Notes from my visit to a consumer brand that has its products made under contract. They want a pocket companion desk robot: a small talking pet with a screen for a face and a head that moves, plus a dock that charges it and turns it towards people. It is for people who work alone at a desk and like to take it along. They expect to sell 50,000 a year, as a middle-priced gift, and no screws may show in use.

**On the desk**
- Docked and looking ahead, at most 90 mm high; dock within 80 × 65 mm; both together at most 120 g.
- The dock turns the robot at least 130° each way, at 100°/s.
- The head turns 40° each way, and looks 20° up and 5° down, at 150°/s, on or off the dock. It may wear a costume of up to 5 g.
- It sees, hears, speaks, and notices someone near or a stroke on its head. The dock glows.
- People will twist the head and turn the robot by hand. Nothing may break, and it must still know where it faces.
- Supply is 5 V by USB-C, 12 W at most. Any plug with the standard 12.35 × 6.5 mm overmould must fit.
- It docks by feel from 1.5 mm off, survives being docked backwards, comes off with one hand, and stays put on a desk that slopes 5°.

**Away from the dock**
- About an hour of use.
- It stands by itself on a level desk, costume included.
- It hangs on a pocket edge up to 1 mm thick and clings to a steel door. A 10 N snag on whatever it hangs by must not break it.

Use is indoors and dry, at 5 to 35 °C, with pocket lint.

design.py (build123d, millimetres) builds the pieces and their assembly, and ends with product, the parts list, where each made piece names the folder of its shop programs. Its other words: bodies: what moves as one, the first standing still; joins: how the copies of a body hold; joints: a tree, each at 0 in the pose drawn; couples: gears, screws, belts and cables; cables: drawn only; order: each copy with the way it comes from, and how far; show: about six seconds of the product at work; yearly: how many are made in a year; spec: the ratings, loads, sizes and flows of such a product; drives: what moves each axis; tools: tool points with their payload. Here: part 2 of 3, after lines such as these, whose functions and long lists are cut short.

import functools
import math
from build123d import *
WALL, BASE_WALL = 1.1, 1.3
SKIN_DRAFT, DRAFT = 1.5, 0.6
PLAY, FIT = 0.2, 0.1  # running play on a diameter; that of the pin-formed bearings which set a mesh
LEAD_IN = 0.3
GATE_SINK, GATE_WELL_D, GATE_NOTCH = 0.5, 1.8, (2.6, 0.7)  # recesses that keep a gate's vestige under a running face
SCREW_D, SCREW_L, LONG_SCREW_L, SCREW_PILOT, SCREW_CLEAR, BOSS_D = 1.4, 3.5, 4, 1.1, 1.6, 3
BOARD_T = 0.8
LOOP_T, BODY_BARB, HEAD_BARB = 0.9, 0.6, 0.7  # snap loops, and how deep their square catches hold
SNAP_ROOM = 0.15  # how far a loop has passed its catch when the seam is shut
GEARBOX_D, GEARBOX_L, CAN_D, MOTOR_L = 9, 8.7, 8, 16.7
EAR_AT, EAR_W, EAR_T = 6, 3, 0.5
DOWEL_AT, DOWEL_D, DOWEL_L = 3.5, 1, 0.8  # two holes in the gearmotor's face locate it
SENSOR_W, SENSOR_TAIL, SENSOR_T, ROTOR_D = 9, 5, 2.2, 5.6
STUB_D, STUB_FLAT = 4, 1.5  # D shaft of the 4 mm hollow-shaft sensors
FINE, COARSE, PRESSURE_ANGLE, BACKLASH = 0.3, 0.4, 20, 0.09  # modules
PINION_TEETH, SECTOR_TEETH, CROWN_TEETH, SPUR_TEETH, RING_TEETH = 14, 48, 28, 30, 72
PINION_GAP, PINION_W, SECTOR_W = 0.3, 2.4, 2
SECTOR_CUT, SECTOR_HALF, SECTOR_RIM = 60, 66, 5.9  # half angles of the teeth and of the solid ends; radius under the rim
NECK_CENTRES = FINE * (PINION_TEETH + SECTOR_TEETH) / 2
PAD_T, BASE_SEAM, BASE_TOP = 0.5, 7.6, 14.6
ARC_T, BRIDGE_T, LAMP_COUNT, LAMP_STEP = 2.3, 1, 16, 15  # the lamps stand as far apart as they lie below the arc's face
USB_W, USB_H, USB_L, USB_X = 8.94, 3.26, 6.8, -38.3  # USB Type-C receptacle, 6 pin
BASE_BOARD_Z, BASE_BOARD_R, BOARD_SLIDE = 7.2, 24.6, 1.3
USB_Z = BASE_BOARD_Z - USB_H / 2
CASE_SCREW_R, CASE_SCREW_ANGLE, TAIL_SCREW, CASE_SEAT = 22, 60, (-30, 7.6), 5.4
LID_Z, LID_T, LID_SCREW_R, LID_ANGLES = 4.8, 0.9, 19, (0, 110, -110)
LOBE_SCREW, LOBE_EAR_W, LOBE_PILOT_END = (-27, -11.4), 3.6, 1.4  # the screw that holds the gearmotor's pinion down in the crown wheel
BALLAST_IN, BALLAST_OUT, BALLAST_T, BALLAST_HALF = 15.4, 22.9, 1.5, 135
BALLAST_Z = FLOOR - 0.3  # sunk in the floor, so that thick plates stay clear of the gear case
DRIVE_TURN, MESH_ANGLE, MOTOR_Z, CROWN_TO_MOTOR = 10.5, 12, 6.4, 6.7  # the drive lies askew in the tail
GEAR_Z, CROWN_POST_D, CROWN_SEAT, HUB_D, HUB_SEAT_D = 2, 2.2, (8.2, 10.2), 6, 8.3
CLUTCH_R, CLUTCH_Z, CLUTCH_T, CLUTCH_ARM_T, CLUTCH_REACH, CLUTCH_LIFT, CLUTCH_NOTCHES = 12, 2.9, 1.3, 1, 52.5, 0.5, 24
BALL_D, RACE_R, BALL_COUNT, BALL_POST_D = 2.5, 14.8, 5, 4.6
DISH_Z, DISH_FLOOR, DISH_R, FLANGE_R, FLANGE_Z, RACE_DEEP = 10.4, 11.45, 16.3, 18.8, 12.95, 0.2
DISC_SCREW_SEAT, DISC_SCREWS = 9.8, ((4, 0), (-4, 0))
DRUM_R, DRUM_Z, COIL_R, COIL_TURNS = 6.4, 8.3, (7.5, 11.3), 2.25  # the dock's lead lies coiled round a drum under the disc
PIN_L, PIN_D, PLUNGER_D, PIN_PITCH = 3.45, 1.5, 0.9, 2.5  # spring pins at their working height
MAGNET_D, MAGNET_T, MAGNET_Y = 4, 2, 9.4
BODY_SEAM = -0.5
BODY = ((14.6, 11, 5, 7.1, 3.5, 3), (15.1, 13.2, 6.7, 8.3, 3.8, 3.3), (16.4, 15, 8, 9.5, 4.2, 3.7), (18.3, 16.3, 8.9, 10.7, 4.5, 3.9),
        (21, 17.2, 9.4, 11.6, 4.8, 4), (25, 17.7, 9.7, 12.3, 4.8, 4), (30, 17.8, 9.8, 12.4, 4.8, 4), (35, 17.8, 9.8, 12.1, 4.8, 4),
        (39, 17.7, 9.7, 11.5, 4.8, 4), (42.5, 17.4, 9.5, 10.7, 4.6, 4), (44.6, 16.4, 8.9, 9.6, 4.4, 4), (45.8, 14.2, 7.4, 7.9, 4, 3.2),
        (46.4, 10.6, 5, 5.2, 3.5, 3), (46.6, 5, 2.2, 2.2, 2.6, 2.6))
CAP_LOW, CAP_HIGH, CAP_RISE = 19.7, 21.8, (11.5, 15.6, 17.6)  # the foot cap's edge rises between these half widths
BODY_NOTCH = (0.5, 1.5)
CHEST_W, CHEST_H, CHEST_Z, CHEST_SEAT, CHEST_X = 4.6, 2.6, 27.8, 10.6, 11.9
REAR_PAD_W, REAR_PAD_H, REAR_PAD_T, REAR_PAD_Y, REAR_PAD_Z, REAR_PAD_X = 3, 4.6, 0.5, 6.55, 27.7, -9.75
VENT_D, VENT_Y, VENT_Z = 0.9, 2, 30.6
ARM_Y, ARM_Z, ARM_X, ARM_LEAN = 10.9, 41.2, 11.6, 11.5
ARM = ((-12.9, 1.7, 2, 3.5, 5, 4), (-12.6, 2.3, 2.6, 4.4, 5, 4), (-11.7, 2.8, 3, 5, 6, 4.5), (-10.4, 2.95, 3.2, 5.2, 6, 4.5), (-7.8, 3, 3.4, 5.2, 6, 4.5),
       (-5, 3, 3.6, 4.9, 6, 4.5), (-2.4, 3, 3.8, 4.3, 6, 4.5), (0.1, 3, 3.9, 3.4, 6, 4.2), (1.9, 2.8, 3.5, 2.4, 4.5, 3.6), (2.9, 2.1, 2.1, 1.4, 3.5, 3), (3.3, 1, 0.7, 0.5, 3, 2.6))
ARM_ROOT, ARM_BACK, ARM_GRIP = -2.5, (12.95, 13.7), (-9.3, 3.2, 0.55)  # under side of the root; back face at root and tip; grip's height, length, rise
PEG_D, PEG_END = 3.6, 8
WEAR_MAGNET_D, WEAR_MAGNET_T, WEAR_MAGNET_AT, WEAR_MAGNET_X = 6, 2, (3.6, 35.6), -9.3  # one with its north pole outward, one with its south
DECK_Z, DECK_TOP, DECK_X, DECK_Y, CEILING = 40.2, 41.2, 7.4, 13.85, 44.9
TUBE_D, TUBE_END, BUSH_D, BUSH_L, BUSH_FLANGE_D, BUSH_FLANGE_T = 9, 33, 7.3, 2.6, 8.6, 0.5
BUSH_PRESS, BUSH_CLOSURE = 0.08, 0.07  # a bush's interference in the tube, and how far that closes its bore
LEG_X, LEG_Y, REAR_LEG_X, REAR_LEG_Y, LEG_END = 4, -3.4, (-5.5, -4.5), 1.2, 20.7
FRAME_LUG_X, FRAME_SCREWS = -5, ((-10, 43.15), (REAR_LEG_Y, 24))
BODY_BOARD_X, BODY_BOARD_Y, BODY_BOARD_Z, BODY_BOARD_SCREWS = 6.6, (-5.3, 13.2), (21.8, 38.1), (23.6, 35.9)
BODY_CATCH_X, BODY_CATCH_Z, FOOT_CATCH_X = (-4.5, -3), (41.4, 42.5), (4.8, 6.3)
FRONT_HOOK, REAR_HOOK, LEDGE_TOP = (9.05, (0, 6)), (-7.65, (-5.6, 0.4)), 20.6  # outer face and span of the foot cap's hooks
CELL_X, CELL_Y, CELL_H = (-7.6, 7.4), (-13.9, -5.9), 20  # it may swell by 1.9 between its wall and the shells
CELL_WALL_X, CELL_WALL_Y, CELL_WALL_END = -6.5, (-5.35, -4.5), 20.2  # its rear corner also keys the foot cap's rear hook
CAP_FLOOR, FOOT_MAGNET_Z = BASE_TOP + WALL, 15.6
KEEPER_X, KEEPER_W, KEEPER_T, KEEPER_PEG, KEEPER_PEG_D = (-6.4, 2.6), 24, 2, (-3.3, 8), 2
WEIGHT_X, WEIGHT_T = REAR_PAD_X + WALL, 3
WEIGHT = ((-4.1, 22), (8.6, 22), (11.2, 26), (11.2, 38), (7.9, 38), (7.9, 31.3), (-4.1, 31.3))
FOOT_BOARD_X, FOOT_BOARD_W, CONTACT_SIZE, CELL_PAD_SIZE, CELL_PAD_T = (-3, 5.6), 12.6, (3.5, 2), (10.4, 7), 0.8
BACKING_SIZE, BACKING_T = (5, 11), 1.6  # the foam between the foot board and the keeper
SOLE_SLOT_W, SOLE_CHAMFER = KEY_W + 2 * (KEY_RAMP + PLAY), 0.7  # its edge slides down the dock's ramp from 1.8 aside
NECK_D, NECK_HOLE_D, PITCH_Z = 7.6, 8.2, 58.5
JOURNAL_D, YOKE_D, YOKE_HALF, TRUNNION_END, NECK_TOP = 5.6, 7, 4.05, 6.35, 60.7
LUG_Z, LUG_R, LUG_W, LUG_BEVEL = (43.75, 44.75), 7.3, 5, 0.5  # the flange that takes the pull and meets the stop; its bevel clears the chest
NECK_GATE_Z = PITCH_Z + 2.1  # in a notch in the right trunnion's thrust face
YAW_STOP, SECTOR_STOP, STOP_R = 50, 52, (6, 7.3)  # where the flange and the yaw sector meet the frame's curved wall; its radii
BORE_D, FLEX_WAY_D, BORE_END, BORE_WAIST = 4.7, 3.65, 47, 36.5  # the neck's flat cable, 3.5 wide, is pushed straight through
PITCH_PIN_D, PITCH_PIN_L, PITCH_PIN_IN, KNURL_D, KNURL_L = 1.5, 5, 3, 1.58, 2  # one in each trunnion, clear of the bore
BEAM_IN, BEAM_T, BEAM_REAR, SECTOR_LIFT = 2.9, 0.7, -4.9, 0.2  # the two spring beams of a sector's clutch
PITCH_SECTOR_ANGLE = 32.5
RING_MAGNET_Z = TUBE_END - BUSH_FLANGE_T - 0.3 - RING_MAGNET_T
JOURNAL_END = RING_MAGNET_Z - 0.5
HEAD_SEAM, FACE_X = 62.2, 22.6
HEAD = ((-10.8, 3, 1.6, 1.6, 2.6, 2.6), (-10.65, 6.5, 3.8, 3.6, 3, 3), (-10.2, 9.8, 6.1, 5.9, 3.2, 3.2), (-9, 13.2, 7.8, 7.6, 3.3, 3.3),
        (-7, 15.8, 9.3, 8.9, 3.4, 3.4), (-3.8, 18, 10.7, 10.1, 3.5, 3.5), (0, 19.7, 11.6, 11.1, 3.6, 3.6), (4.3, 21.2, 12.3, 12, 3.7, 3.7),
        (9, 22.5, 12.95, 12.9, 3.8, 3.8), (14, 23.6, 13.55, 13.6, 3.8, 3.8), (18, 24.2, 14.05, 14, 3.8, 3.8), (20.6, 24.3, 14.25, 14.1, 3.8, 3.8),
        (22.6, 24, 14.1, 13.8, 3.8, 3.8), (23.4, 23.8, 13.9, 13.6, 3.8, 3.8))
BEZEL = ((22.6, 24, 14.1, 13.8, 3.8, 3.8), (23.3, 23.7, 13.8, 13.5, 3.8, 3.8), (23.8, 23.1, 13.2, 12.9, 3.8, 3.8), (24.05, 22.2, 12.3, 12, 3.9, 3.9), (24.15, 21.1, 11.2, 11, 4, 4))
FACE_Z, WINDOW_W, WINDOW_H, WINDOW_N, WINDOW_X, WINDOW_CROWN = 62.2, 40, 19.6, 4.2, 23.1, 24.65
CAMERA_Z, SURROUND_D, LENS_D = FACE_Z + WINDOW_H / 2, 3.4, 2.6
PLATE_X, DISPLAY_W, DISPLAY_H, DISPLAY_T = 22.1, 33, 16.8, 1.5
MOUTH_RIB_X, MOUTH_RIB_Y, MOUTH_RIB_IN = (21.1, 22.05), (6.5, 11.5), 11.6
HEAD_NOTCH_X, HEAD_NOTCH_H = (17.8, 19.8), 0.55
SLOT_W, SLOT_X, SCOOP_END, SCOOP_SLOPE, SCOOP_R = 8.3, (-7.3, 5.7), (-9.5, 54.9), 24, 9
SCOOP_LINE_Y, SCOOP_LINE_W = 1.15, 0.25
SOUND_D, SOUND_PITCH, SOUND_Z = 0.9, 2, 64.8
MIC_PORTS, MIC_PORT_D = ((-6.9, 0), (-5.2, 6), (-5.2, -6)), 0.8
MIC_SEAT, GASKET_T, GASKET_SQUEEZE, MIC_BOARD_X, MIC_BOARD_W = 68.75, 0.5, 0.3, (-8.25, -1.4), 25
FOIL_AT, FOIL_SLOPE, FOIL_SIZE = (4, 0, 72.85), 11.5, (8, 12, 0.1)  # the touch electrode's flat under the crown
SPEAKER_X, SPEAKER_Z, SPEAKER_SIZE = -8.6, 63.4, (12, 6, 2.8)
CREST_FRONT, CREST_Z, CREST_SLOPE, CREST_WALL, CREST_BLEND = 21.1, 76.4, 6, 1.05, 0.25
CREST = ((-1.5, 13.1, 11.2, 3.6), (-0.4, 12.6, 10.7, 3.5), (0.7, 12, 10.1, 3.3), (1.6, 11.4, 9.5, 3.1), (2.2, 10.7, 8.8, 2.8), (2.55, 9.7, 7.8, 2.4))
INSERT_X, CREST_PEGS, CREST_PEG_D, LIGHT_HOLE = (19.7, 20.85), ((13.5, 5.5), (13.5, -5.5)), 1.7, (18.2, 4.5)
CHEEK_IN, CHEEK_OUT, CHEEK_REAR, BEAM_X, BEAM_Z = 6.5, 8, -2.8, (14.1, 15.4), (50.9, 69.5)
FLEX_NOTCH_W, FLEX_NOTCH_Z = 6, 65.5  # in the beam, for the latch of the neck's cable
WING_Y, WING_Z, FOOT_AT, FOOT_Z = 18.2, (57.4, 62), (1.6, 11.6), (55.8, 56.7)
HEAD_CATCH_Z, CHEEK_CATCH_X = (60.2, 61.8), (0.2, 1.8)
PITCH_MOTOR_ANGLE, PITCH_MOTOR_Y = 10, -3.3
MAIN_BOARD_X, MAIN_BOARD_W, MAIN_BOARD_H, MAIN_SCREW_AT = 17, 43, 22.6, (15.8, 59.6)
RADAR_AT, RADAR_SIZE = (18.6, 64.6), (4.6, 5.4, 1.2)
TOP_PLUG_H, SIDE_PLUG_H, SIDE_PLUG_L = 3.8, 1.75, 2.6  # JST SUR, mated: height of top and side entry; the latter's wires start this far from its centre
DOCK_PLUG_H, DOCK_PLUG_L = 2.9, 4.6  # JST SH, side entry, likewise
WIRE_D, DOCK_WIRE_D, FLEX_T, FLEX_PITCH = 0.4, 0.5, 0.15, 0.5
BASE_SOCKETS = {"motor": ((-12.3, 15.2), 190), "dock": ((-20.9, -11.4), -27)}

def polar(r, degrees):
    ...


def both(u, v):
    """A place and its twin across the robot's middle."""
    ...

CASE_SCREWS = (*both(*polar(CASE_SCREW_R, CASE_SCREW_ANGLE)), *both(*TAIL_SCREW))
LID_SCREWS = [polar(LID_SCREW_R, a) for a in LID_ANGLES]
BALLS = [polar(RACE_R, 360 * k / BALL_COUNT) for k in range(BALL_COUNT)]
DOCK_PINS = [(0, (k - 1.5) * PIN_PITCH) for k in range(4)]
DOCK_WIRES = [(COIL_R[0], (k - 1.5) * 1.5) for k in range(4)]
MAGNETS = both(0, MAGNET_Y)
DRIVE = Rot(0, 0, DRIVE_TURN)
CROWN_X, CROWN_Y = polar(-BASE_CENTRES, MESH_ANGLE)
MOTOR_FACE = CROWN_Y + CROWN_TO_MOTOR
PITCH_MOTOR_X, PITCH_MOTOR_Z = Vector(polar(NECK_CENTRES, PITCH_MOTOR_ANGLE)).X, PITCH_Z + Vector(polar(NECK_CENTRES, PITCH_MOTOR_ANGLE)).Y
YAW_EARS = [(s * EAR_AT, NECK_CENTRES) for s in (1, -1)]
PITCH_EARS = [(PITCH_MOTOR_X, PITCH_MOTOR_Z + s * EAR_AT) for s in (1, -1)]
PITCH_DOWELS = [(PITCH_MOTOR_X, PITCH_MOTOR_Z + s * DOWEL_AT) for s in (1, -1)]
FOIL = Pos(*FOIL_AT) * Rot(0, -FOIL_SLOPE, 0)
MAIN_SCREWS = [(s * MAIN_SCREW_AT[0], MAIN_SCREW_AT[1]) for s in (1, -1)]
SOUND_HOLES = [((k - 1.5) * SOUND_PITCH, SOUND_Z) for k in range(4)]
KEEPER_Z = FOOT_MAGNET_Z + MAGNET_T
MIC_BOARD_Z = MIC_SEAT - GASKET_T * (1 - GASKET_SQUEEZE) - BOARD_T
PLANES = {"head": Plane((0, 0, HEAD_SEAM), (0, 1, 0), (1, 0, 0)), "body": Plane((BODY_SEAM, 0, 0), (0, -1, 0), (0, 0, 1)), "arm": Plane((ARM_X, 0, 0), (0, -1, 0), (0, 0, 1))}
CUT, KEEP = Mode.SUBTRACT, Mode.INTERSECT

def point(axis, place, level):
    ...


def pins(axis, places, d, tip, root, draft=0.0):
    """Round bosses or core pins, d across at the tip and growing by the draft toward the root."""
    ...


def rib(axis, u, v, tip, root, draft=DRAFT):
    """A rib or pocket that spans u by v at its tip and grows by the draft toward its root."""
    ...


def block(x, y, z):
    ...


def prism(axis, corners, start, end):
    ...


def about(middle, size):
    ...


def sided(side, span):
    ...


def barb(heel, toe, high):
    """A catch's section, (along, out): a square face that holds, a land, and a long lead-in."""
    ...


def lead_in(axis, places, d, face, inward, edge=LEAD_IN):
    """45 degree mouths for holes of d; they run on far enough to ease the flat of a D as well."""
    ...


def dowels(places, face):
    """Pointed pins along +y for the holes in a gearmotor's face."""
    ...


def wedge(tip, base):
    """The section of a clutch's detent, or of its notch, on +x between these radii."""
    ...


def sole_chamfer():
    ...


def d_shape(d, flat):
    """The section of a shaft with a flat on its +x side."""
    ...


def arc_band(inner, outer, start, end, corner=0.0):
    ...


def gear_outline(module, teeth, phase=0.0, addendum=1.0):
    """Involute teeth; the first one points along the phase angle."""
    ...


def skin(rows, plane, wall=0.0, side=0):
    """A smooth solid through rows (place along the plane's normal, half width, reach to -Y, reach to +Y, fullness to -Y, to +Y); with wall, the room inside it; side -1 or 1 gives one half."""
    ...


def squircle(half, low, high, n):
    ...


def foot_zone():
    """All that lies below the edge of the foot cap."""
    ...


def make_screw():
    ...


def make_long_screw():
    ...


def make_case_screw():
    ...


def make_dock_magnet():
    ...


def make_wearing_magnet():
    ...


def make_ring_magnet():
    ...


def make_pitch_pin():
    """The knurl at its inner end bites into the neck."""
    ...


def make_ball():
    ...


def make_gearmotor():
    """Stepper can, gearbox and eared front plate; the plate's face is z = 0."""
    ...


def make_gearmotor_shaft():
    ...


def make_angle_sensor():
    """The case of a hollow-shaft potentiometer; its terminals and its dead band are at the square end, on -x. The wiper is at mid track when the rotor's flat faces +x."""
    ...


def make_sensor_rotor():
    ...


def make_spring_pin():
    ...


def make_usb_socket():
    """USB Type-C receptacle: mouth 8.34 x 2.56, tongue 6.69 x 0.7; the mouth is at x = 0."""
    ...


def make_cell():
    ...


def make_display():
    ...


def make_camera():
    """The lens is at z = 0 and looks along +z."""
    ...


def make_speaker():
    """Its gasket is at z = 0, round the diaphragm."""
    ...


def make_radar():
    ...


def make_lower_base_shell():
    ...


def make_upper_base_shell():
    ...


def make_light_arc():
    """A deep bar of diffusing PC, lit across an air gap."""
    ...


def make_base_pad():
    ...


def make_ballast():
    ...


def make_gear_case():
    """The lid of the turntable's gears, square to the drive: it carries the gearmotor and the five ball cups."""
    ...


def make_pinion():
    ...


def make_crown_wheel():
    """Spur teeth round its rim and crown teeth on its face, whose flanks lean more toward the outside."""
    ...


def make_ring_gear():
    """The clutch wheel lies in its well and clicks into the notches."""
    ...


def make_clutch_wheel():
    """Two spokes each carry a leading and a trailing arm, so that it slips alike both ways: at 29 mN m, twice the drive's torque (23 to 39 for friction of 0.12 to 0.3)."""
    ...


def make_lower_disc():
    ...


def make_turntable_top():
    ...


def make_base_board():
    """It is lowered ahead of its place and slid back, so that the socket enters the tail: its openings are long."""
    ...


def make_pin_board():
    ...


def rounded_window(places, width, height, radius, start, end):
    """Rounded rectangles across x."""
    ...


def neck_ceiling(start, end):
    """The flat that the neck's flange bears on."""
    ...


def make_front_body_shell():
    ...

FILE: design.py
def make_rear_body_shell():
    pads, magnets = [(s * REAR_PAD_Y, REAR_PAD_Z) for s in (1, -1)], [(s * WEAR_MAGNET_AT[0], WEAR_MAGNET_AT[1]) for s in (1, -1)]
    seats = (FRAME_LUG_X, REAR_LEG_X[0])
    with BuildPart() as shell:
        add(neck_ceiling(BODY_SEAM, -12))
        for place, seat in zip(FRAME_SCREWS, seats):
            add(pins("x", [place], BOSS_D - 0.1, seat, -12, DRAFT))
        add(pins("x", magnets, WEAR_MAGNET_D + 2.1, WEAR_MAGNET_X + 1.3, -12))
        add([block((-12, WEIGHT_X), about(y, REAR_PAD_W + 1.8), about(z, REAR_PAD_H + 1.8)) for y, z in pads])
        add(block((-12, WEIGHT_X), (-3.8, -2.9), (23, 29.5)))  # with the pads' backs, the heel weight's seat
        add(block((-12, REAR_HOOK[0] - 0.05), REAR_HOOK[1], (CAP_LOW - 1, LEDGE_TOP)))
        add(skin(BODY, "body", WALL / 2), mode=KEEP)
        add(skin(BODY, "body", 0, -1).cut(skin(BODY, "body", WALL, -1)))
        add(foot_zone(), mode=CUT)
        add(pins("z", [(0, 0)], NECK_HOLE_D, CEILING - 1, 48), mode=CUT)
        add(block((BODY_SEAM - BODY_NOTCH[0], 0), (-20, -15), (CAP_HIGH - 1, CAP_HIGH + BODY_NOTCH[1])), mode=CUT)
        add(rounded_window(pads, REAR_PAD_W + 0.1, REAR_PAD_H + 0.1, 0.6, -12, REAR_PAD_X), mode=CUT)
        add(pins("x", [(s * VENT_Y, VENT_Z) for s in (1, -1)], VENT_D, -12, -8), mode=CUT)
        add(pins("x", magnets, WEAR_MAGNET_D + 0.06, WEAR_MAGNET_X, -7), mode=CUT)
        for place, seat in zip(FRAME_SCREWS, seats):
            add(pins("x", [place], SCREW_PILOT, seat + 0.55 - LONG_SCREW_L, seat), mode=CUT)
    return shell.part


def make_foot_cap():
    with BuildPart() as cap:
        add(pins("z", MAGNETS, MAGNET_D + 2.1, KEEPER_Z - 0.2, BASE_TOP))
        add(pins("z", both(*KEEPER_PEG), KEEPER_PEG_D - 0.1, KEEPER_Z + KEEPER_T - 0.3, BASE_TOP, DRAFT) + pins("z", both(*KEEPER_PEG), KEEPER_PEG_D + 1, KEEPER_Z, BASE_TOP))
        for (face, span), way in ((FRONT_HOOK, 1), (REAR_HOOK, -1)):  # hooks over the shells' ledges
            add(rib("z", (face - way * 1.05, face - way * 0.06), span, LEDGE_TOP + 1.05, BASE_TOP))
            add(rib("z", (face - way * 0.3, face + way * 3), span, CAP_LOW, BASE_TOP))
        add(skin(BODY, "body", WALL / 2), mode=KEEP)
        add(skin(BODY, "body").cut(skin(BODY, "body", WALL)).intersect(foot_zone()))
        for (face, span), way in ((FRONT_HOOK, 1), (REAR_HOOK, -1)):
            add(block((face - way * 0.3, face + way * 0.7), span, (LEDGE_TOP + 0.03, LEDGE_TOP + 1.05)))
        add(block(FOOT_BOARD_X, about(0, FOOT_BOARD_W + 0.1), (CAP_FLOOR, CAP_FLOOR + 1)), mode=CUT)
        add(pins("z", MAGNETS, MAGNET_D + 0.05, FOOT_MAGNET_Z, KEEPER_Z), mode=CUT)
        add(sole_chamfer(), mode=CUT)
        with BuildSketch(Plane.XY.offset(BASE_TOP)):
            SlotCenterToCenter(3 * PIN_PITCH, SOLE_SLOT_W - 2 * SOLE_CHAMFER, rotation=90)
        extrude(amount=WALL, mode=CUT)
    return cap.part


def make_keeper():
    """It closes the flux between the foot's two magnets, and reaches back into the heel."""
    with BuildPart() as keeper:
        with BuildSketch():
            with Locations((sum(KEEPER_X) / 2, 0)):
                RectangleRounded(KEEPER_X[1] - KEEPER_X[0], KEEPER_W, 1.5)
            with Locations(*both(*KEEPER_PEG)):
                Circle(KEEPER_PEG_D / 2 + 0.05, mode=CUT)
        extrude(amount=KEEPER_T)
    return keeper.part


def make_heel_weight():
    """It sits astride the rear shell's lower boss, behind the frame's leg, and clears the wearing magnets."""
    y, z = FRAME_SCREWS[1]
    with BuildPart() as weight:
        with BuildSketch() as outline:
            Polygon(*WEIGHT, align=None)
            fillet(outline.vertices(), WEIGHT_T / 2)
            with Locations((y, z - 2)):
                SlotCenterToCenter(4, BOSS_D + 0.1, rotation=90, mode=CUT)
        extrude(amount=WEIGHT_T)
    return weight.part


def make_cell_pad():
    """It covers the keeper under the cell, which squeezes it by a quarter."""
    with BuildPart() as pad:
        with BuildSketch():
            RectangleRounded(*CELL_PAD_SIZE, 0.6)
        extrude(amount=CELL_PAD_T)
    return pad.part


def make_backing_pad():
    """The keeper squeezes it by a third, so that it holds the foot board down against the dock's spring pins."""
    with BuildPart() as pad:
        with BuildSketch():
            RectangleRounded(*BACKING_SIZE, 0.6)
        extrude(amount=BACKING_T)
    return pad.part


def make_magnet_cover():
    """It keeps the cell's pouch off the wearing magnets."""
    with BuildPart() as cover:
        with BuildSketch():
            SlotCenterToCenter(2 * WEAR_MAGNET_AT[0], WEAR_MAGNET_D + 0.4)
        extrude(amount=GASKET_T)
    return cover.part


def make_foot_board():
    with BuildPart() as board:
        with BuildSketch():
            with Locations((sum(FOOT_BOARD_X) / 2, 0)):
                RectangleRounded(FOOT_BOARD_X[1] - FOOT_BOARD_X[0] - 0.1, FOOT_BOARD_W, 0.8)
        extrude(amount=BOARD_T)
    return board.part


def make_rear_pad():
    with BuildPart() as pad:
        with BuildSketch():
            RectangleRounded(REAR_PAD_W, REAR_PAD_H, 0.6)
        extrude(amount=REAR_PAD_T)
    return pad.part


def make_chest_window():
    with BuildPart() as window:
        with BuildSketch():
            RectangleRounded(CHEST_W, CHEST_H, 0.6)
        extrude(amount=CHEST_X - CHEST_SEAT)
        with BuildSketch():
            RectangleRounded(CHEST_W + 1.6, CHEST_H + 1.6, 0.6)
        extrude(amount=-1)
    return window.part


ARM_PLACE = Pos(0, -ARM_Y, ARM_Z) * Rot(ARM_LEAN, 0, 0)


def arm_gap():
    """The gap behind the right arm, which takes the edge of a pocket."""
    with BuildPart() as gap:
        with BuildSketch(Plane.XZ) as outline:
            Polygon((0, ARM_ROOT + 0.3), (0, -20), (ARM_BACK[1] + 0.45, -20), (ARM_BACK[0], ARM_ROOT), align=None)
            fillet(outline.vertices().sort_by(Axis.Y)[-2], 0.4)
        extrude(amount=10, both=True)
    return ARM_PLACE * gap.part


@functools.cache
def make_right_arm():
    height, length, rise = ARM_GRIP
    face = (ARM_BACK[0] + ARM_BACK[1]) / 2 + 0.1
    with BuildPart() as grip:
        for x, more in ((face - rise, -0.5), (face + 0.3, 0.25)):
            with BuildSketch(Plane.YZ.offset(x)):
                with Locations((0, height)):
                    RectangleRounded(2.6 + 2 * more, length + 2 * more, 0.7)
        loft()
    with BuildPart() as arm:
        add(ARM_PLACE * skin(ARM, "arm"))
        add(arm_gap(), mode=CUT)
        add(skin(BODY, "body"), mode=CUT)
        add(ARM_PLACE * grip.part)
        add(pins("x", [(-ARM_Y, ARM_Z)], PEG_D, PEG_END, ARM_X))
        add(pins("x", [(-ARM_Y, ARM_Z)], 1.7, ARM_X + 1.4, PEG_END, 1), mode=CUT)
    return arm.part


def make_left_arm():
    with BuildPart() as arm:
        add(make_right_arm().mirror(Plane.XZ))
    return arm.part


def yaw_stop():
    """A curved wall. Its ends stop the sector; its raised middle lies flat against the neck's flange at either end of its turn."""
    flank = lambda y: (-y * math.cos(math.radians(YAW_STOP)) - LUG_W / 2) / math.sin(math.radians(YAW_STOP))
    reach = 180 - SECTOR_HALF - SECTOR_STOP
    half = [(flank(y), y) for y in (1 - STOP_R[0], -STOP_R[1] - 1)]
    with BuildPart() as stop:
        extrude(Plane.XY.offset(DECK_TOP) * arc_band(*STOP_R, -90 - reach, -90 + reach), LUG_Z[0] - 0.3 - DECK_TOP)
        with BuildSketch(Plane.XY.offset(LUG_Z[0] - 0.3)):
            add(arc_band(*STOP_R, -90 - reach, -90 + reach))
            Polygon(*half[::-1], *[(-x, y) for x, y in half], align=None, mode=KEEP)
        extrude(amount=LUG_Z[1] - LUG_Z[0] + 0.3)
    return stop.part

def make_body_frame():
    """A deck with the neck's bearing tube, the gearmotor's pilot bore, the cell's wall, and two legs for the board and the rear shell."""
    leg_y = about(LEG_Y, 3)
    with BuildPart() as frame:
        with BuildSketch(Plane.XY.offset(DECK_Z)):
            RectangleRounded(2 * DECK_X + 0.3, 2 * DECK_Y, 2)
        extrude(amount=DECK_TOP - DECK_Z)
        add(pins("z", [(0, 0)], TUBE_D, TUBE_END, DECK_Z, DRAFT) + pins("z", YAW_EARS, BOSS_D - 0.1, DECK_Z - 2, DECK_Z))
        add(rib("z", (LEG_X, BODY_BOARD_X - 0.2), leg_y, LEG_END, DECK_Z))
        add(rib("z", (CELL_WALL_X, LEG_X - 0.4), CELL_WALL_Y, CELL_WALL_END, DECK_Z))
        add(rib("z", (LEG_X - 1, BODY_BOARD_X - 0.2), CELL_WALL_Y, LEG_END, DECK_Z))
        add(rib("z", (REAR_LEG_X[0] + 0.03, REAR_LEG_X[1] - 0.02), about(REAR_LEG_Y, 3.2), FRAME_SCREWS[1][1] - 1.7, DECK_Z))
        add([rib("z", (2.4, LEG_X + 0.5), (CELL_WALL_Y[1] - 0.3, leg_y[1] - 0.2), TUBE_END + 0.1, DECK_Z), rib("z", (REAR_LEG_X[1] - 0.4, -3.6), about(REAR_LEG_Y, 3), TUBE_END + 0.1, DECK_Z)])  # webs to the tube
        add([block((LEG_X + 0.3, BODY_BOARD_X), leg_y, about(z, 3)) for z in BODY_BOARD_SCREWS])
        add(prism("y", [(x, LEG_END - out) for x, out in barb(*FOOT_CATCH_X, BODY_BARB + 0.15)], *about(LEG_Y, 1.4)))
        y, z = FRAME_SCREWS[0]
        add(block((FRAME_LUG_X, FRAME_LUG_X + 1), about(y, 3.2), (DECK_TOP, z + 1.4)))
        add(yaw_stop())
        for side in (1, -1):  # catches of the front shell
            rear, front = BODY_CATCH_X
            add(block(BODY_CATCH_X, sided(side, (DECK_Y - 0.9, DECK_Y)), (DECK_TOP, BODY_CATCH_Z[1])))
            add(prism("z", [(x, side * (DECK_Y + out)) for x, out in barb(rear, front, BODY_BARB + 0.1)], *BODY_CATCH_Z))
        add(pins("z", [(0, NECK_CENTRES)], GEARBOX_D + 0.04, DECK_Z - 3, DECK_TOP) + lead_in("z", [(0, NECK_CENTRES)], GEARBOX_D, DECK_TOP, -1, 0.2), mode=CUT)
        add(block(about(0, 4), (NECK_CENTRES, 15), (DECK_Z, DECK_TOP)), mode=CUT)
        add(pins("z", [(0, 0)], BUSH_D, TUBE_END, DECK_TOP) + pins("z", YAW_EARS, SCREW_PILOT, DECK_Z - 2, DECK_TOP), mode=CUT)
        add(pins("x", [(LEG_Y, z) for z in BODY_BOARD_SCREWS], SCREW_PILOT, LEG_X - 0.7, 8), mode=CUT)
        add(pins("x", FRAME_SCREWS, SCREW_CLEAR, -8, FRAME_LUG_X + 1), mode=CUT)
    return frame.part


def make_neck_bush():
    with BuildPart() as bush:
        add(pins("z", [(0, 0)], BUSH_D + BUSH_PRESS, -BUSH_L, 0) + pins("z", [(0, 0)], BUSH_FLANGE_D, 0, BUSH_FLANGE_T))
        chamfer(bush.edges().sort_by(Axis.Z)[0], 0.3)
        add(pins("z", [(0, 0)], JOURNAL_D + FIT + BUSH_CLOSURE, -BUSH_L, BUSH_FLANGE_T), mode=CUT)
        chamfer(bush.edges().filter_by(GeomType.CIRCLE).group_by(Axis.Z)[-1].sort_by(SortBy.RADIUS)[0], LEAD_IN)
    return bush.part


def make_body_board():
    with BuildPart() as board:
        with BuildSketch():
            with Locations((sum(BODY_BOARD_Y) / 2, sum(BODY_BOARD_Z) / 2)):
                RectangleRounded(BODY_BOARD_Y[1] - BODY_BOARD_Y[0], BODY_BOARD_Z[1] - BODY_BOARD_Z[0], 1)
            with Locations(*[(LEG_Y, z) for z in BODY_BOARD_SCREWS]):
                Circle(SCREW_CLEAR / 2, mode=CUT)
        extrude(amount=BOARD_T)
    return board.part


# ---- Neck
def neck_bore():
    """The flat cable's way: wide where it bends with the head, and a funnel down to the journal's bore."""
    funnel = Solid.make_cone(FLEX_WAY_D / 2, BORE_D / 2, 2, Plane.XY.offset(BORE_END - 2))
    return [*pins("z", [(0, 0)], BORE_D, BORE_END, PITCH_Z + 5, DRAFT), funnel, *[pins("z", [(0, 0)], FLEX_WAY_D, BORE_WAIST, end, DRAFT)[0] for end in (BORE_END, JOURNAL_END - 1)]]


def sector_detents():
    """The two wedges of a sector's clutch, which are also the neck's grooves."""
    with BuildSketch() as detents:
        with PolarLocations(0, 2, 90):
            add(wedge(JOURNAL_D / 2 - SECTOR_LIFT, BEAM_IN + 0.1))
    return detents.sketch


def make_neck():
    pivot = [(0, PITCH_Z)]
    with BuildPart() as neck:
        add(pins("z", [(0, 0)], 2 * LUG_R, *LUG_Z))
        chamfer(neck.edges().sort_by(Axis.Z)[-1], LUG_BEVEL)
        add(block(about(0, 2 * LUG_R + 1), about(0, LUG_W), LUG_Z), mode=KEEP)
        add(pins("z", [(0, 0)], JOURNAL_D, JOURNAL_END, LUG_Z[0]))
        chamfer(neck.edges().sort_by(Axis.Z)[0], 0.5, 0.2)
        add(pins("z", [(0, 0)], NECK_D, LUG_Z[0], NECK_TOP) + pins("y", pivot, YOKE_D, -YOKE_HALF, YOKE_HALF) + pins("y", pivot, JOURNAL_D, -TRUNNION_END, -YOKE_HALF))
        extrude(Plane((0, YOKE_HALF, PITCH_Z), (0, 0, -1), (0, 1, 0)) * d_shape(STUB_D, STUB_FLAT), TRUNNION_END - YOKE_HALF)
        ends = neck.faces().sort_by(Axis.Y)
        chamfer(ends[0].edges() + ends[-1].edges(), LEAD_IN)
        add(block(about(0, GATE_WELL_D), (-TRUNNION_END, GATE_SINK - TRUNNION_END), about(NECK_GATE_Z, GATE_WELL_D)), mode=CUT)
        extrude(Plane((0, 0, JOURNAL_END), (0, 1, 0)) * sector_detents(), LUG_Z[0] - JOURNAL_END, mode=CUT)
        extrude(Plane.XZ.offset(YOKE_HALF) * Pos(0, PITCH_Z) * Rot(0, 0, PITCH_SECTOR_ANGLE) * sector_detents(), 3, mode=CUT)
        add(neck_bore(), mode=CUT)
        for side in (1, -1):
            add(pins("y", pivot, PITCH_PIN_D - 0.01, side * PITCH_PIN_IN, side * TRUNNION_END) + lead_in("y", pivot, PITCH_PIN_D, side * TRUNNION_END, -side, 0.15), mode=CUT)
    return neck.part


def make_sector():
    """Two beams, held at both ends, press a wedge each into the neck's grooves. They lift out alike both ways at 22 mN m, twice the drive's torque (19 to 27 for
    friction of 0.12 to 0.3), and then drag with 3 to 7, so that the drive clicks them home against the joint's stop. The solid ends keep the pinion on the teeth."""
    pitch_r, out = FINE * SECTOR_TEETH / 2, BEAM_IN + BEAM_T
    with BuildSketch() as room:  # between the beams, less the saddle in front and the pad behind
        with Locations((BEAM_REAR + 0.8, 0)):
            Rectangle(pitch_r - BEAM_REAR, 2 * BEAM_IN, align=(Align.MIN, Align.CENTER))
        Circle(SECTOR_RIM, mode=KEEP)
        Rectangle(pitch_r, 3.6, align=(Align.MIN, Align.CENTER), mode=CUT)
        Rectangle(pitch_r, 2.4, align=(Align.MAX, Align.CENTER), mode=CUT)
        fillet([corner for corner in room.vertices() if abs(corner.X) > 3], LEAD_IN)
        Circle(JOURNAL_D / 2 + 0.02)
        with Locations((-FIT, 0)):
            Circle(JOURNAL_D / 2)
    with BuildPart() as sector:
        with BuildSketch() as outline:
            add(gear_outline(FINE, SECTOR_TEETH, addendum=0.9))
            add(arc_band(SECTOR_RIM, 9, -SECTOR_CUT, SECTOR_CUT), mode=KEEP)
            for way in (1, -1):
                add(arc_band(SECTOR_RIM, pitch_r + 0.85 * FINE, *sorted(sided(way, (SECTOR_CUT, SECTOR_HALF)))))
            Polygon((BEAM_REAR, -out), (5.2, -out), (SECTOR_RIM + 0.2, 0), (5.2, out), (BEAM_REAR, out), align=None)
            add(arc_band(5, SECTOR_RIM + 0.1, -30, 30))
            fillet(outline.vertices().group_by(Axis.X)[0], 0.8)
            add(room.sketch, mode=CUT)
            add(sector_detents())
        extrude(amount=SECTOR_W)
    return sector.part


# ---- Head
def head_shell(side):
    return skin(HEAD, "head", 0, side).cut(skin(HEAD, "head", WALL, side))


def mouth_ribs(side):
    """The bezel's hooks lie behind these."""
    return [block(MOUTH_RIB_X, sided(s, MOUTH_RIB_Y), (FACE_Z + side * MOUTH_RIB_IN, FACE_Z + side * 16)) for s in (1, -1)]


HEAD_LOOPS = ((CHEEK_CATCH_X, CHEEK_OUT), (BEAM_X, WING_Y))


def head_loop_window(span, y, side):
    return block((span[0] - 0.1, span[1] + 0.1), sided(side, (y, y + 1.3)), (HEAD_CATCH_Z[0] - SNAP_ROOM, HEAD_CATCH_Z[1]))


def make_upper_head_shell():
    with BuildPart() as shell:
        add(mouth_ribs(1) + pins("z", MIC_PORTS, 2.8, MIC_SEAT, 78))
        add([rib("z", (MIC_BOARD_X[1] - 1.4, MIC_BOARD_X[1] - 0.4), sided(side, (1.5, 6.5)), MIC_BOARD_Z + BOARD_T, 78) for side in (1, -1)])  # the microphone board is bonded to these
        for span, y in HEAD_LOOPS:  # snap loops; the inner pair also shuts the pitch pins in
            for side in (1, -1):
                add(rib("z", (span[0] - 1.1, span[1] + 1.1), sided(side, (y + 0.15, y + 0.25 + LOOP_T)), PITCH_Z - PITCH_PIN_D / 2, 78, 0.5))
        add(FOIL * block(about(0, FOIL_SIZE[0] + 0.4), about(0, FOIL_SIZE[1] + 0.4), (0, 2)))
        add(rib("z", (-12, SPEAKER_X), about(0, SPEAKER_SIZE[0] + 0.4), HEAD_SEAM, 78))
        add(skin(HEAD, "head", WALL / 2), mode=KEEP)
        add(head_shell(1))
        add(block((SPEAKER_X - 0.9, SPEAKER_X), about(0, SPEAKER_SIZE[0]), (SPEAKER_Z - SPEAKER_SIZE[1] / 2, HEAD_SEAM)))
        split(bisect_by=Plane.YZ.offset(FACE_X), keep=Keep.BOTTOM)
        add(block(HEAD_NOTCH_X, (-26, -21), (HEAD_SEAM - 1, HEAD_SEAM + HEAD_NOTCH_H)), mode=CUT)
        add(pins("x", SOUND_HOLES, SOUND_D, -12, SPEAKER_X + 0.1) + pins("z", MIC_PORTS, MIC_PORT_D, MIC_SEAT, 78), mode=CUT)
        add(pins("z", CREST_PEGS, CREST_PEG_D + 0.08, 73, 78) + pins("z", [LIGHT_HOLE], 2.6, 73, 78), mode=CUT)
        add([head_loop_window(span, y, side) for span, y in HEAD_LOOPS for side in (1, -1)], mode=CUT)
    return shell.part


def neck_slot():
    """Room for the neck from 12 degrees down to 30 up, and the scoop at its rear end, with its two lines."""
    with BuildPart() as slot:
        with BuildSketch(Plane.XY.offset(46)):
            with Locations((sum(SLOT_X) / 2, 0)):
                SlotOverall(SLOT_X[1] - SLOT_X[0], SLOT_W)
        extrude(amount=10)
        with Locations(Pos(SCOOP_END[0], 0, SCOOP_END[1]) * Rot(0, SCOOP_SLOPE, 0)):
            with Locations((2, 0, -SCOOP_R)):
                Cylinder(SCOOP_R, 7, rotation=(0, 90, 0))
            with Locations(*[(2, s * SCOOP_LINE_Y, -0.4) for s in (1, -1)]):
                Box(7, SCOOP_LINE_W, 1)
        add(block((-20, 20), about(0, SLOT_W + 0.02), (40, 60)), mode=KEEP)
    return slot.part


def make_lower_head_shell():
    feet = both(*FOOT_AT)
    with BuildPart() as shell:
        add(mouth_ribs(-1) + pins("z", feet, BOSS_D, FOOT_Z[0], 46, DRAFT))
        for side in (1, -1):  # rests for the frame's wings; tongues that line the seam up
            add(rib("z", about(sum(BEAM_X) / 2, 0.9), sided(side, (13, 17)), WING_Z[0] + 0.05, 46))
            add(rib("z", about(8, 0.9), sided(side, (19.6, 25)), HEAD_SEAM, 46))
        add(skin(HEAD, "head", WALL / 2), mode=KEEP)
        add(head_shell(-1))
        add([block(about(8, 0.9), sided(side, (19.6, 20.85)), (HEAD_SEAM, HEAD_SEAM + 1.2)) for side in (1, -1)])
        split(bisect_by=Plane.YZ.offset(FACE_X), keep=Keep.BOTTOM)
        add(neck_slot(), mode=CUT)
        add(pins("z", feet, SCREW_PILOT, FOOT_Z[1] - LONG_SCREW_L - 0.5, FOOT_Z[0]), mode=CUT)
    return shell.part


def window_outline(play):
    return Plane((WINDOW_X, 0, FACE_Z), (0, 1, 0), (1, 0, 0)) * squircle(WINDOW_W / 2 + play, WINDOW_H / 2 + play, WINDOW_H / 2 + play, WINDOW_N)


def make_bezel():
    _, half, low, high, n, _ = BEZEL[0]
    with BuildPart() as bezel:
        add(skin(BEZEL, "head"))
        extrude(PLANES["head"].offset(PLATE_X) * squircle(half - WALL - 0.15, low - WALL - 0.15, high - WALL - 0.15, n), FACE_X - PLATE_X, dir=(1, 0, 0))
        for side in (1, -1):  # hooks behind the shells' ribs
            for way in (1, -1):
                corners = ((PLATE_X, -1), (MOUTH_RIB_X[0] - 1, -1), (MOUTH_RIB_X[0] - 1, 0.7), (MOUTH_RIB_X[0] - 0.04, 0.7), (MOUTH_RIB_X[0] - 0.04, -0.08), (PLATE_X, -0.08))
                add(prism("y", [(x, FACE_Z + way * (MOUTH_RIB_IN + h)) for x, h in corners], *sided(side, MOUTH_RIB_Y)))
        extrude(window_outline(0.05), 2, dir=(1, 0, 0), mode=CUT)
        add(rounded_window([(0, FACE_Z)], DISPLAY_W - 2.6, DISPLAY_H - 1.6, 0.8, 21, 25), mode=CUT)
        add(pins("x", [(0, CAMERA_Z)], SURROUND_D + 0.06, WINDOW_X, 25) + pins("x", [(0, CAMERA_Z)], LENS_D + 0.05, 21, WINDOW_X), mode=CUT)
    return bezel.part


def make_face_window():
    """Crowned both ways: R 450 across and R 160 from top to bottom."""
    across, upright = 450, 160
    with BuildPart() as window:
        with BuildSketch(Plane.XZ):
            with Locations((across - upright, 0)):
                Circle(upright)
            with Locations((across, 0)):
                Rectangle(8, 30, mode=KEEP)
        revolve(axis=Axis.Z, revolution_arc=8)
    with BuildPart() as pane:
        extrude(window_outline(0), 2, dir=(1, 0, 0))
        add(Pos(WINDOW_CROWN - across, 0, FACE_Z) * Rot(0, 0, -4) * window.part, mode=KEEP)
        add(pins("x", [(0, CAMERA_Z)], SURROUND_D + 0.06, WINDOW_X, 26), mode=CUT)
    return pane.part


def make_camera_surround():
    with BuildPart() as ring:
        with BuildSketch(Plane.XZ):
            Polygon((0.7, 0), (SURROUND_D / 2, 0), (SURROUND_D / 2, 1.15), (1.25, 1.15), (0.7, 0.6), align=None)
        revolve(axis=Axis.Z)
    return ring.part


@functools.cache
def crest_skin(wall=0.0):
    """The crest's hood, or the room in it, running on past its front."""
    sections = []
    for high, length, half, corner in CREST:
        share = (high - CREST[0][0]) / (CREST[-1][0] - CREST[0][0])
        inward = wall * (1.2 - 0.8 * share)
        with BuildSketch(Plane.XY.offset(high - wall * share)) as section:
            with Locations((3, 0)):
                Rectangle(length + 3 - inward, 2 * (half - inward), align=(Align.MAX, Align.CENTER))
            fillet(section.vertices().group_by(Axis.X)[0], corner - inward)
        sections.append(section.sketch.face().outer_wire())
    return Pos(CREST_FRONT, 0, CREST_Z) * Rot(0, -CREST_SLOPE, 0) * Solid.make_loft(sections)


def make_crest():
    with BuildPart() as crest:
        add(crest_skin().cut(crest_skin(CREST_WALL)))
        split(bisect_by=Plane.YZ.offset(CREST_FRONT), keep=Keep.BOTTOM)
        fillet(crest.faces().sort_by(Axis.X)[-1].edges().sort_by(Axis.Z)[2:], CREST_BLEND)
        add(skin(HEAD, "head"), mode=CUT)
        add(pins("z", CREST_PEGS, CREST_PEG_D, 74.4, 77.6))
    return crest.part


def make_crest_insert():
    with BuildPart() as insert:
        add(crest_skin(CREST_WALL + 0.07))
        add(block(INSERT_X, about(0, 30), (70, 85)), mode=KEEP)
        add(skin(HEAD, "head"), mode=CUT)
    return insert.part


def motor_window():
    """The pitch gearmotor goes in through the left cheek."""
    with BuildPart() as window:
        with BuildSketch(Plane.XZ.offset(-5)):
            with Locations((PITCH_MOTOR_X, PITCH_MOTOR_Z)):
                Circle(GEARBOX_D / 2 + 0.15)
                SlotCenterToCenter(2 * EAR_AT, EAR_W + 0.3, rotation=90)
        extrude(amount=-4)
    return window.part


def dowel_windows():
    """Openings in the beam, through which the mould reaches the front of the dowels."""
    return [rib("x", (PITCH_MOTOR_Y - 0.1, PITCH_MOTOR_Y + DOWEL_L + 0.4), about(z, DOWEL_D + 0.6), x, BEAM_X[1] + 0.1) for x, z in PITCH_DOWELS]


def make_head_frame():
    """Two cheeks on a front beam, whose wings carry the main board."""
    rear, beam = CHEEK_REAR, BEAM_X[0]
    profile = ((BEAM_X[1], BEAM_Z[0]), (7.5, BEAM_Z[0] + 0.3), (3.5, 54.2), (rear, 55.4), (rear, 64.6), (1.5, 64.8), (6.5, BEAM_Z[1] - 0.3), (BEAM_X[1], BEAM_Z[1]))
    with BuildPart() as frame:
        for side in (1, -1):
            add(prism("z", [(rear, side * (CHEEK_IN + 0.05)), (beam, side * (CHEEK_IN - 0.12)), (beam, side * CHEEK_OUT), (rear, side * CHEEK_OUT)], 45, 75))
        add(block(BEAM_X, about(0, 2 * CHEEK_OUT), (45, 75)))
        add(rib("x", (CHEEK_IN - 1, CHEEK_IN + 1), (PITCH_Z + SENSOR_TAIL + 0.1, PITCH_Z + SENSOR_TAIL + 0.9), rear, beam, 0.5))  # keeps the sensor from turning
        for s in (1, -1):  # the gearmotor's seats
            add(rib("x", (-CHEEK_IN - 1, PITCH_MOTOR_Y - 0.05), [PITCH_MOTOR_Z + s * v for v in (DOWEL_AT - 0.7, EAR_AT + BOSS_D / 2 - 0.05)], PITCH_MOTOR_X - BOSS_D / 2, beam))
        add(dowel_windows(), mode=CUT)
        add(dowels(PITCH_DOWELS, PITCH_MOTOR_Y))
        add(block(about(sum(BEAM_X) / 2, 2), about(0, FLEX_NOTCH_W), (FLEX_NOTCH_Z, 75)), mode=CUT)
        add(prism("y", profile, -10, 10), mode=KEEP)
        for side in (1, -1):
            add(rib("y", (BEAM_X[0] + 0.11, BEAM_X[1] - 0.11), (WING_Z[0] + 0.1, WING_Z[1]), side * WING_Y, side * CHEEK_OUT))
            add(rib("y", about(FOOT_AT[0], 3.6), (FOOT_Z[0] + 0.02, FOOT_Z[1] - 0.02), side * (FOOT_AT[1] + 1.8), side * (CHEEK_OUT - 0.5)))
            for span, y in HEAD_LOOPS:  # catches of the upper shell
                add(prism("x", [(side * (y + out), z) for z, out in barb(*HEAD_CATCH_Z, HEAD_BARB + 0.15)], span[0] + 0.11, span[1] - 0.11))
        add(pins("x", MAIN_SCREWS, BOSS_D, MAIN_BOARD_X, BEAM_X[1] - 0.3))
        add(motor_window(), mode=CUT)
        add(pins("y", [(0, PITCH_Z)], PITCH_PIN_D + FIT, -9, 9) + pins("y", PITCH_EARS, SCREW_PILOT, -9, 0), mode=CUT)
        add(pins("x", MAIN_SCREWS, SCREW_PILOT, beam - 0.5, MAIN_BOARD_X) + pins("z", both(*FOOT_AT), SCREW_CLEAR, FOOT_Z[0] - 1, FOOT_Z[1] + 1), mode=CUT)
    return frame.part


def make_main_board():
    with BuildPart() as board:
        with BuildSketch():
            with Locations((0, FACE_Z)):
                RectangleRounded(MAIN_BOARD_W, MAIN_BOARD_H, 7.5)
            with Locations(*MAIN_SCREWS):
                Circle(SCREW_CLEAR / 2, mode=CUT)
        extrude(amount=BOARD_T)
    return board.part


def make_microphone_board():
    rear, front = MIC_BOARD_X
    half = MIC_BOARD_W / 2
    with BuildPart() as board:
        with BuildSketch() as outline:
            Polygon((front, -half), (front, half), (rear + 2.6, half), (rear + 1.2, 7.5), (rear, 2.5), (rear, -2.5), (rear + 1.2, -7.5), (rear + 2.6, -half), align=None)
            with Locations(*MIC_PORTS):
                Circle(0.25, mode=CUT)
        extrude(amount=BOARD_T)
    return board.part


def make_touch_foil():
    with BuildPart() as foil:
        with BuildSketch():
            RectangleRounded(*FOIL_SIZE[:2], 1)
        extrude(amount=FOIL_SIZE[2])
    return foil.part


def make_microphone_gasket():
    with BuildPart() as gasket:
        with BuildSketch():
            Circle(1.5)
            Circle(0.5, mode=CUT)
        extrude(amount=GASKET_T)
    return gasket.part


# ---- Assembly
def at(origin, z=(0, 0, 1), x=None):
    """A place whose z and x point those ways."""
    return Plane(origin, x, z).location if x else Plane(origin, z_dir=z).location


UP, DOWN, FRONT, BACK, LEFT, RIGHT = (0, 0, 1), (0, 0, -1), (1, 0, 0), (-1, 0, 0), (0, 1, 0), (0, -1, 0)
PITCH_SECTOR_WAY = point("y", polar(1, PITCH_SECTOR_ANGLE), 0)
BASE_MOTOR = DRIVE * at((CROWN_X, MOTOR_FACE, MOTOR_Z), RIGHT, FRONT)
YAW_MOTOR = at((0, NECK_CENTRES, DECK_TOP + EAR_T), UP, FRONT)
PITCH_MOTOR = at((PITCH_MOTOR_X, PITCH_MOTOR_Y, PITCH_MOTOR_Z), RIGHT, UP)
MOTORS = (BASE_MOTOR, YAW_MOTOR, PITCH_MOTOR)
SHAFTS = (BASE_MOTOR * Rot(0, 0, 90), YAW_MOTOR * Rot(0, 0, 90), PITCH_MOTOR * Rot(0, 0, PITCH_MOTOR_ANGLE - 90))
SENSORS = (at((0, 0, BASE_BOARD_Z - SENSOR_T), UP, BACK), at((0, YOKE_HALF + 0.1, PITCH_Z), LEFT, DOWN))  # turntable and pitch, both at mid track
CROWN = DRIVE * Pos(CROWN_X, CROWN_Y, GEAR_Z)

if __name__ == "__main__":
    screw, case_screw, ball, ballast, spring_pin = make_screw(), make_case_screw(), make_ball(), make_ballast(), make_spring_pin()
    gearmotor, shaft, pinion, sector, bush = make_gearmotor(), make_gearmotor_shaft(), make_pinion(), make_sector(), make_neck_bush()
    sensor, rotor, dock_magnet, wearing_magnet = make_angle_sensor(), make_sensor_rotor(), make_dock_magnet(), make_wearing_magnet()
    long_screw, rear_pad, gasket, pitch_pin = make_long_screw(), make_rear_pad(), make_microphone_gasket(), make_pitch_pin()
    assembly = Compound(children=[
        Location() * make_lower_base_shell(),  # Lower base shell-1
        Location() * make_upper_base_shell(),  # Upper base shell-1
        Location((0, 0, BASE_TOP - ARC_T)) * make_light_arc(),  # Light arc-1
        Location() * make_base_pad(),  # Base pad-1
        *[Location((0, 0, BALLAST_Z + k * BALLAST_T)) * ballast for k in range(2)],  # Ballast
        DRIVE * make_gear_case(),  # Gear case-1
        CROWN * make_crown_wheel(),  # Crown wheel-1
        Location((0, 0, GEAR_Z)) * make_ring_gear(),  # Ring gear-1
        Location((0, 0, CLUTCH_Z)) * make_clutch_wheel(),  # Clutch wheel-1
        *[Location((x, y, DISH_Z + RACE_DEEP - BALL_D / 2)) * ball for x, y in BALLS],  # Ball
        Location((0, 0, BASE_BOARD_Z)) * make_base_board(),  # Base board-1
        Location((USB_X, 0, USB_Z)) * make_usb_socket(),  # USB-C socket-1
        Location() * make_lower_disc(),  # Lower disc-1
        Location() * make_turntable_top(),  # Turntable top-1
        Location((0, 0, DISH_FLOOR)) * make_pin_board(),  # Pin board-1
        *[at((x, y, DISH_FLOOR + BOARD_T)) * spring_pin for x, y in DOCK_PINS],  # Spring pin
        *[Location((x, y, z)) * dock_magnet for z in (DISH_FLOOR, FOOT_MAGNET_Z) for x, y in MAGNETS],  # Dock magnet
        *[place * gearmotor for place in MOTORS],  # Gearmotor
        *[place * shaft for place in SHAFTS],  # Gearmotor shaft
        *[place * Pos(0, 0, PINION_GAP) * pinion for place in SHAFTS],  # Pinion
        *[place * sensor for place in SENSORS],  # Angle sensor
        *[place * rotor for place in SENSORS],  # Sensor rotor
        Location() * make_foot_cap(),  # Foot cap-1
        Location((0, 0, CAP_FLOOR)) * make_foot_board(),  # Foot board-1
        Location((0, 0, CAP_FLOOR + BOARD_T)) * make_backing_pad(),  # Backing pad-1

        Location((0, 0, KEEPER_Z)) * make_keeper(),  # Keeper-1
        Location((sum(KEEPER_X) / 2, CELL_Y[1] + 0.2 - CELL_PAD_SIZE[1] / 2, KEEPER_Z + KEEPER_T)) * make_cell_pad(),  # Cell pad-1
        Location((sum(CELL_X) / 2, sum(CELL_Y) / 2, DECK_Z - CELL_H)) * make_cell(),  # Cell-1
        Location() * make_rear_body_shell(),  # Rear body shell-1
        Location() * make_front_body_shell(),  # Front body shell-1
        at((WEIGHT_X, 0, 0), FRONT, LEFT) * make_heel_weight(),  # Heel weight-1
        *[at((REAR_PAD_X, s * REAR_PAD_Y, REAR_PAD_Z), BACK, LEFT) * rear_pad for s in (1, -1)],  # Rear pad
        *[at((WEAR_MAGNET_X, s * WEAR_MAGNET_AT[0], WEAR_MAGNET_AT[1]), FRONT) * wearing_magnet for s in (1, -1)],  # Wearing magnet
        at((WEAR_MAGNET_X + WEAR_MAGNET_T, 0, WEAR_MAGNET_AT[1]), FRONT, LEFT) * make_magnet_cover(),  # Magnet cover-1
        at((CHEST_SEAT, 0, CHEST_Z), FRONT, LEFT) * make_chest_window(),  # Chest window-1
        Location() * make_right_arm(),  # Right arm-1
        Location() * make_left_arm(),  # Left arm-1
        Location() * make_body_frame(),  # Body frame-1
        *[at((0, 0, z), way) * bush for z, way in ((DECK_TOP, UP), (TUBE_END, DOWN))],  # Neck bush
        at((BODY_BOARD_X, 0, 0), FRONT, LEFT) * make_body_board(),  # Body board-1
        Location() * make_neck(),  # Neck-1
        at((0, 0, LUG_Z[0] - SECTOR_W - 0.02), UP, LEFT) * sector,  # Sector-1
        at((0, -YOKE_HALF - 0.1, PITCH_Z), RIGHT, PITCH_SECTOR_WAY) * sector,  # Sector-2
        *[at((0, s * PITCH_PIN_IN, PITCH_Z), (0, s, 0)) * pitch_pin for s in (1, -1)],  # Pitch pin
        Location((0, 0, RING_MAGNET_Z)) * make_ring_magnet(),  # Ring magnet-1
        Location() * make_head_frame(),  # Head frame-1
        at((MAIN_BOARD_X, 0, 0), FRONT, LEFT) * make_main_board(),  # Main board-1
        at((MAIN_BOARD_X + BOARD_T, *RADAR_AT), FRONT, LEFT) * make_radar(),  # Radar-1
        Location() * make_lower_head_shell(),  # Lower head shell-1
        Location() * make_upper_head_shell(),  # Upper head shell-1
        Location() * make_bezel(),  # Bezel-1
        Location() * make_face_window(),  # Face window-1
        at((WINDOW_X, 0, CAMERA_Z), FRONT) * make_camera_surround(),  # Camera surround-1
        at((WINDOW_X, 0, CAMERA_Z), FRONT, LEFT) * make_camera(),  # Camera-1
        at((PLATE_X, 0, FACE_Z), FRONT, LEFT) * make_display(),  # Display-1
        Location() * make_crest(),  # Crest-1
        Location() * make_crest_insert(),  # Crest insert-1
        Pos(SPEAKER_X, 0, HEAD_SEAM) * Rot(0, DRAFT, 0) * at((0, 0, SPEAKER_Z - HEAD_SEAM), FRONT, LEFT) * make_speaker(),  # Speaker-1
        *[Location((x, y, MIC_SEAT - GASKET_T)) * gasket for x, y in MIC_PORTS],  # Microphone gasket
        Location((0, 0, MIC_BOARD_Z)) * make_microphone_board(),  # Microphone board-1
        FOIL * Pos(0, 0, -FOIL_SIZE[2]) * make_touch_foil(),  # Touch foil-1
        *[at((x, y, CASE_SEAT), DOWN) * case_screw for x, y in CASE_SCREWS],  # Case screw
        *[at((x, y, LID_Z + LID_T)) * long_screw for x, y in LID_SCREWS],  # Long screw
        *[at((x, y, DISC_SCREW_SEAT), DOWN) * screw for x, y in DISC_SCREWS],  # Screw
        *[BASE_MOTOR * at((s * EAR_AT, 0, -EAR_T), DOWN) * screw for s in (1, -1)],  # Screw
        *[YAW_MOTOR * at((s * EAR_AT, 0, 0)) * screw for s in (1, -1)],  # Screw
        *[PITCH_MOTOR * at((s * EAR_AT, 0, -EAR_T), DOWN) * screw for s in (1, -1)],  # Screw
        *[at((x, *place), FRONT) * long_screw for x, place in zip((FRAME_LUG_X + 1, REAR_LEG_X[1]), FRAME_SCREWS)],  # Long screw
        *[at((BODY_BOARD_X + BOARD_T, LEG_Y, z), FRONT) * screw for z in BODY_BOARD_SCREWS],  # Screw
        *[at((MAIN_BOARD_X + BOARD_T, *place), FRONT) * screw for place in MAIN_SCREWS],  # Screw
        *[at((x, y, FOOT_Z[1])) * long_screw for x, y in both(*FOOT_AT)],  # Long screw
        at((*LOBE_SCREW, LID_Z + LID_T)) * long_screw,  # Long screw-8
    ])


# ---- The product
def moulded(name, material, finish):
    return {name: {"folder": name.lower().replace(" ", "_"), "material": material, "finish": finish}}


def bought(name, what, finish, material, grams):
    return {name: {"bought": what, "finish": finish, "material": material, "grams": grams}}


def copies(name, *numbers):
    return [f"{name}-{n}" for n in numbers]


def ones(*names):
    return [f"{name}-1" for name in names]


def put(what, way=None, travel=10):
    return {"put": [what] if isinstance(what, str) else what, **({"from": list(way), "travel": travel} if way else {})}


def group(name, *steps):
    return {"group": name, "steps": list(steps)}


def motor_unit(name, n):
    """A gearmotor with its pinion pressed on."""
    return group(name, put([f"Gearmotor-{n}", f"Gearmotor shaft-{n}"]), put(f"Pinion-{n}", MOTORS[n - 1].z_axis.direction, 5))


def sensor_unit(n):
    return [f"Angle sensor-{n}", f"Sensor rotor-{n}"]


def cable(d, finish, *run):
    """run: (body, place, way) in turn."""
    return {"d": d, "finish": finish, "through": [[body, list(Vector(place)), list(Vector(way).normalized())] for body, place, way in run]}


def on(body, *run):
    return [(body, place, way) for place, way, *_ in run]


def lead(colours, across, body, *run):
    """Wires side by side within one body. run: (place, way), or (place, way, across) where they lie another way."""
    step = lambda row: Vector(row[2] if len(row) > 2 else across).normalized() * (WIRE_D + 0.1)
    return [cable(WIRE_D, f"{colour} rubber", *[(body, Vector(row[0]) + step(row) * (k - (len(colours) - 1) / 2), row[1]) for row in run]) for k, colour in enumerate(colours)]


def side_plug(axis, socket, face, high=SIDE_PLUG_H, length=SIDE_PLUG_L):
    """Where wires enter the plug in a side-entry socket on that face: place, way, and how they lie side by side."""
    centre, angle = socket
    out = point(axis, polar(1, angle), 0)
    return point(axis, centre, face + high / 2) + out * length, -out, point(axis, polar(1, angle + 90), 0)


def dock_wire(k, colour):
    """One core of the ribbon from the pin board to the base board. It stands on edge in a clockwise coil, which opens to R11.6 and closes to R7.7 between the stops."""
    high, steps = (BASE_BOARD_Z + BOARD_T + DISH_Z) / 2 + (1.5 - k) * DOCK_WIRE_D, round(4 * COIL_TURNS)
    coil = [("body" if n < steps / 2 else "base", (*polar(COIL_R[0] + (COIL_R[1] - COIL_R[0]) * (n - 1) / (steps - 1), -90 * n), high), (*polar(1, -90 * n - 90), 0)) for n in range(1, steps + 1)]
    place, way, across = side_plug("z", BASE_SOCKETS["dock"], BASE_BOARD_Z + BOARD_T, DOCK_PLUG_H, DOCK_PLUG_L)
    return cable(DOCK_WIRE_D, f"{colour} rubber", ("body", (*DOCK_WIRES[k], DISH_FLOOR), DOWN), ("body", (COIL_R[0] - 0.15 * (3 - k), DOCK_WIRES[k][1] - 2.4, high), RIGHT), *coil,
                 ("base", (-9, -14.2, high), (-1, -0.2, 0)), ("base", place + across * (k - 1.5), way))
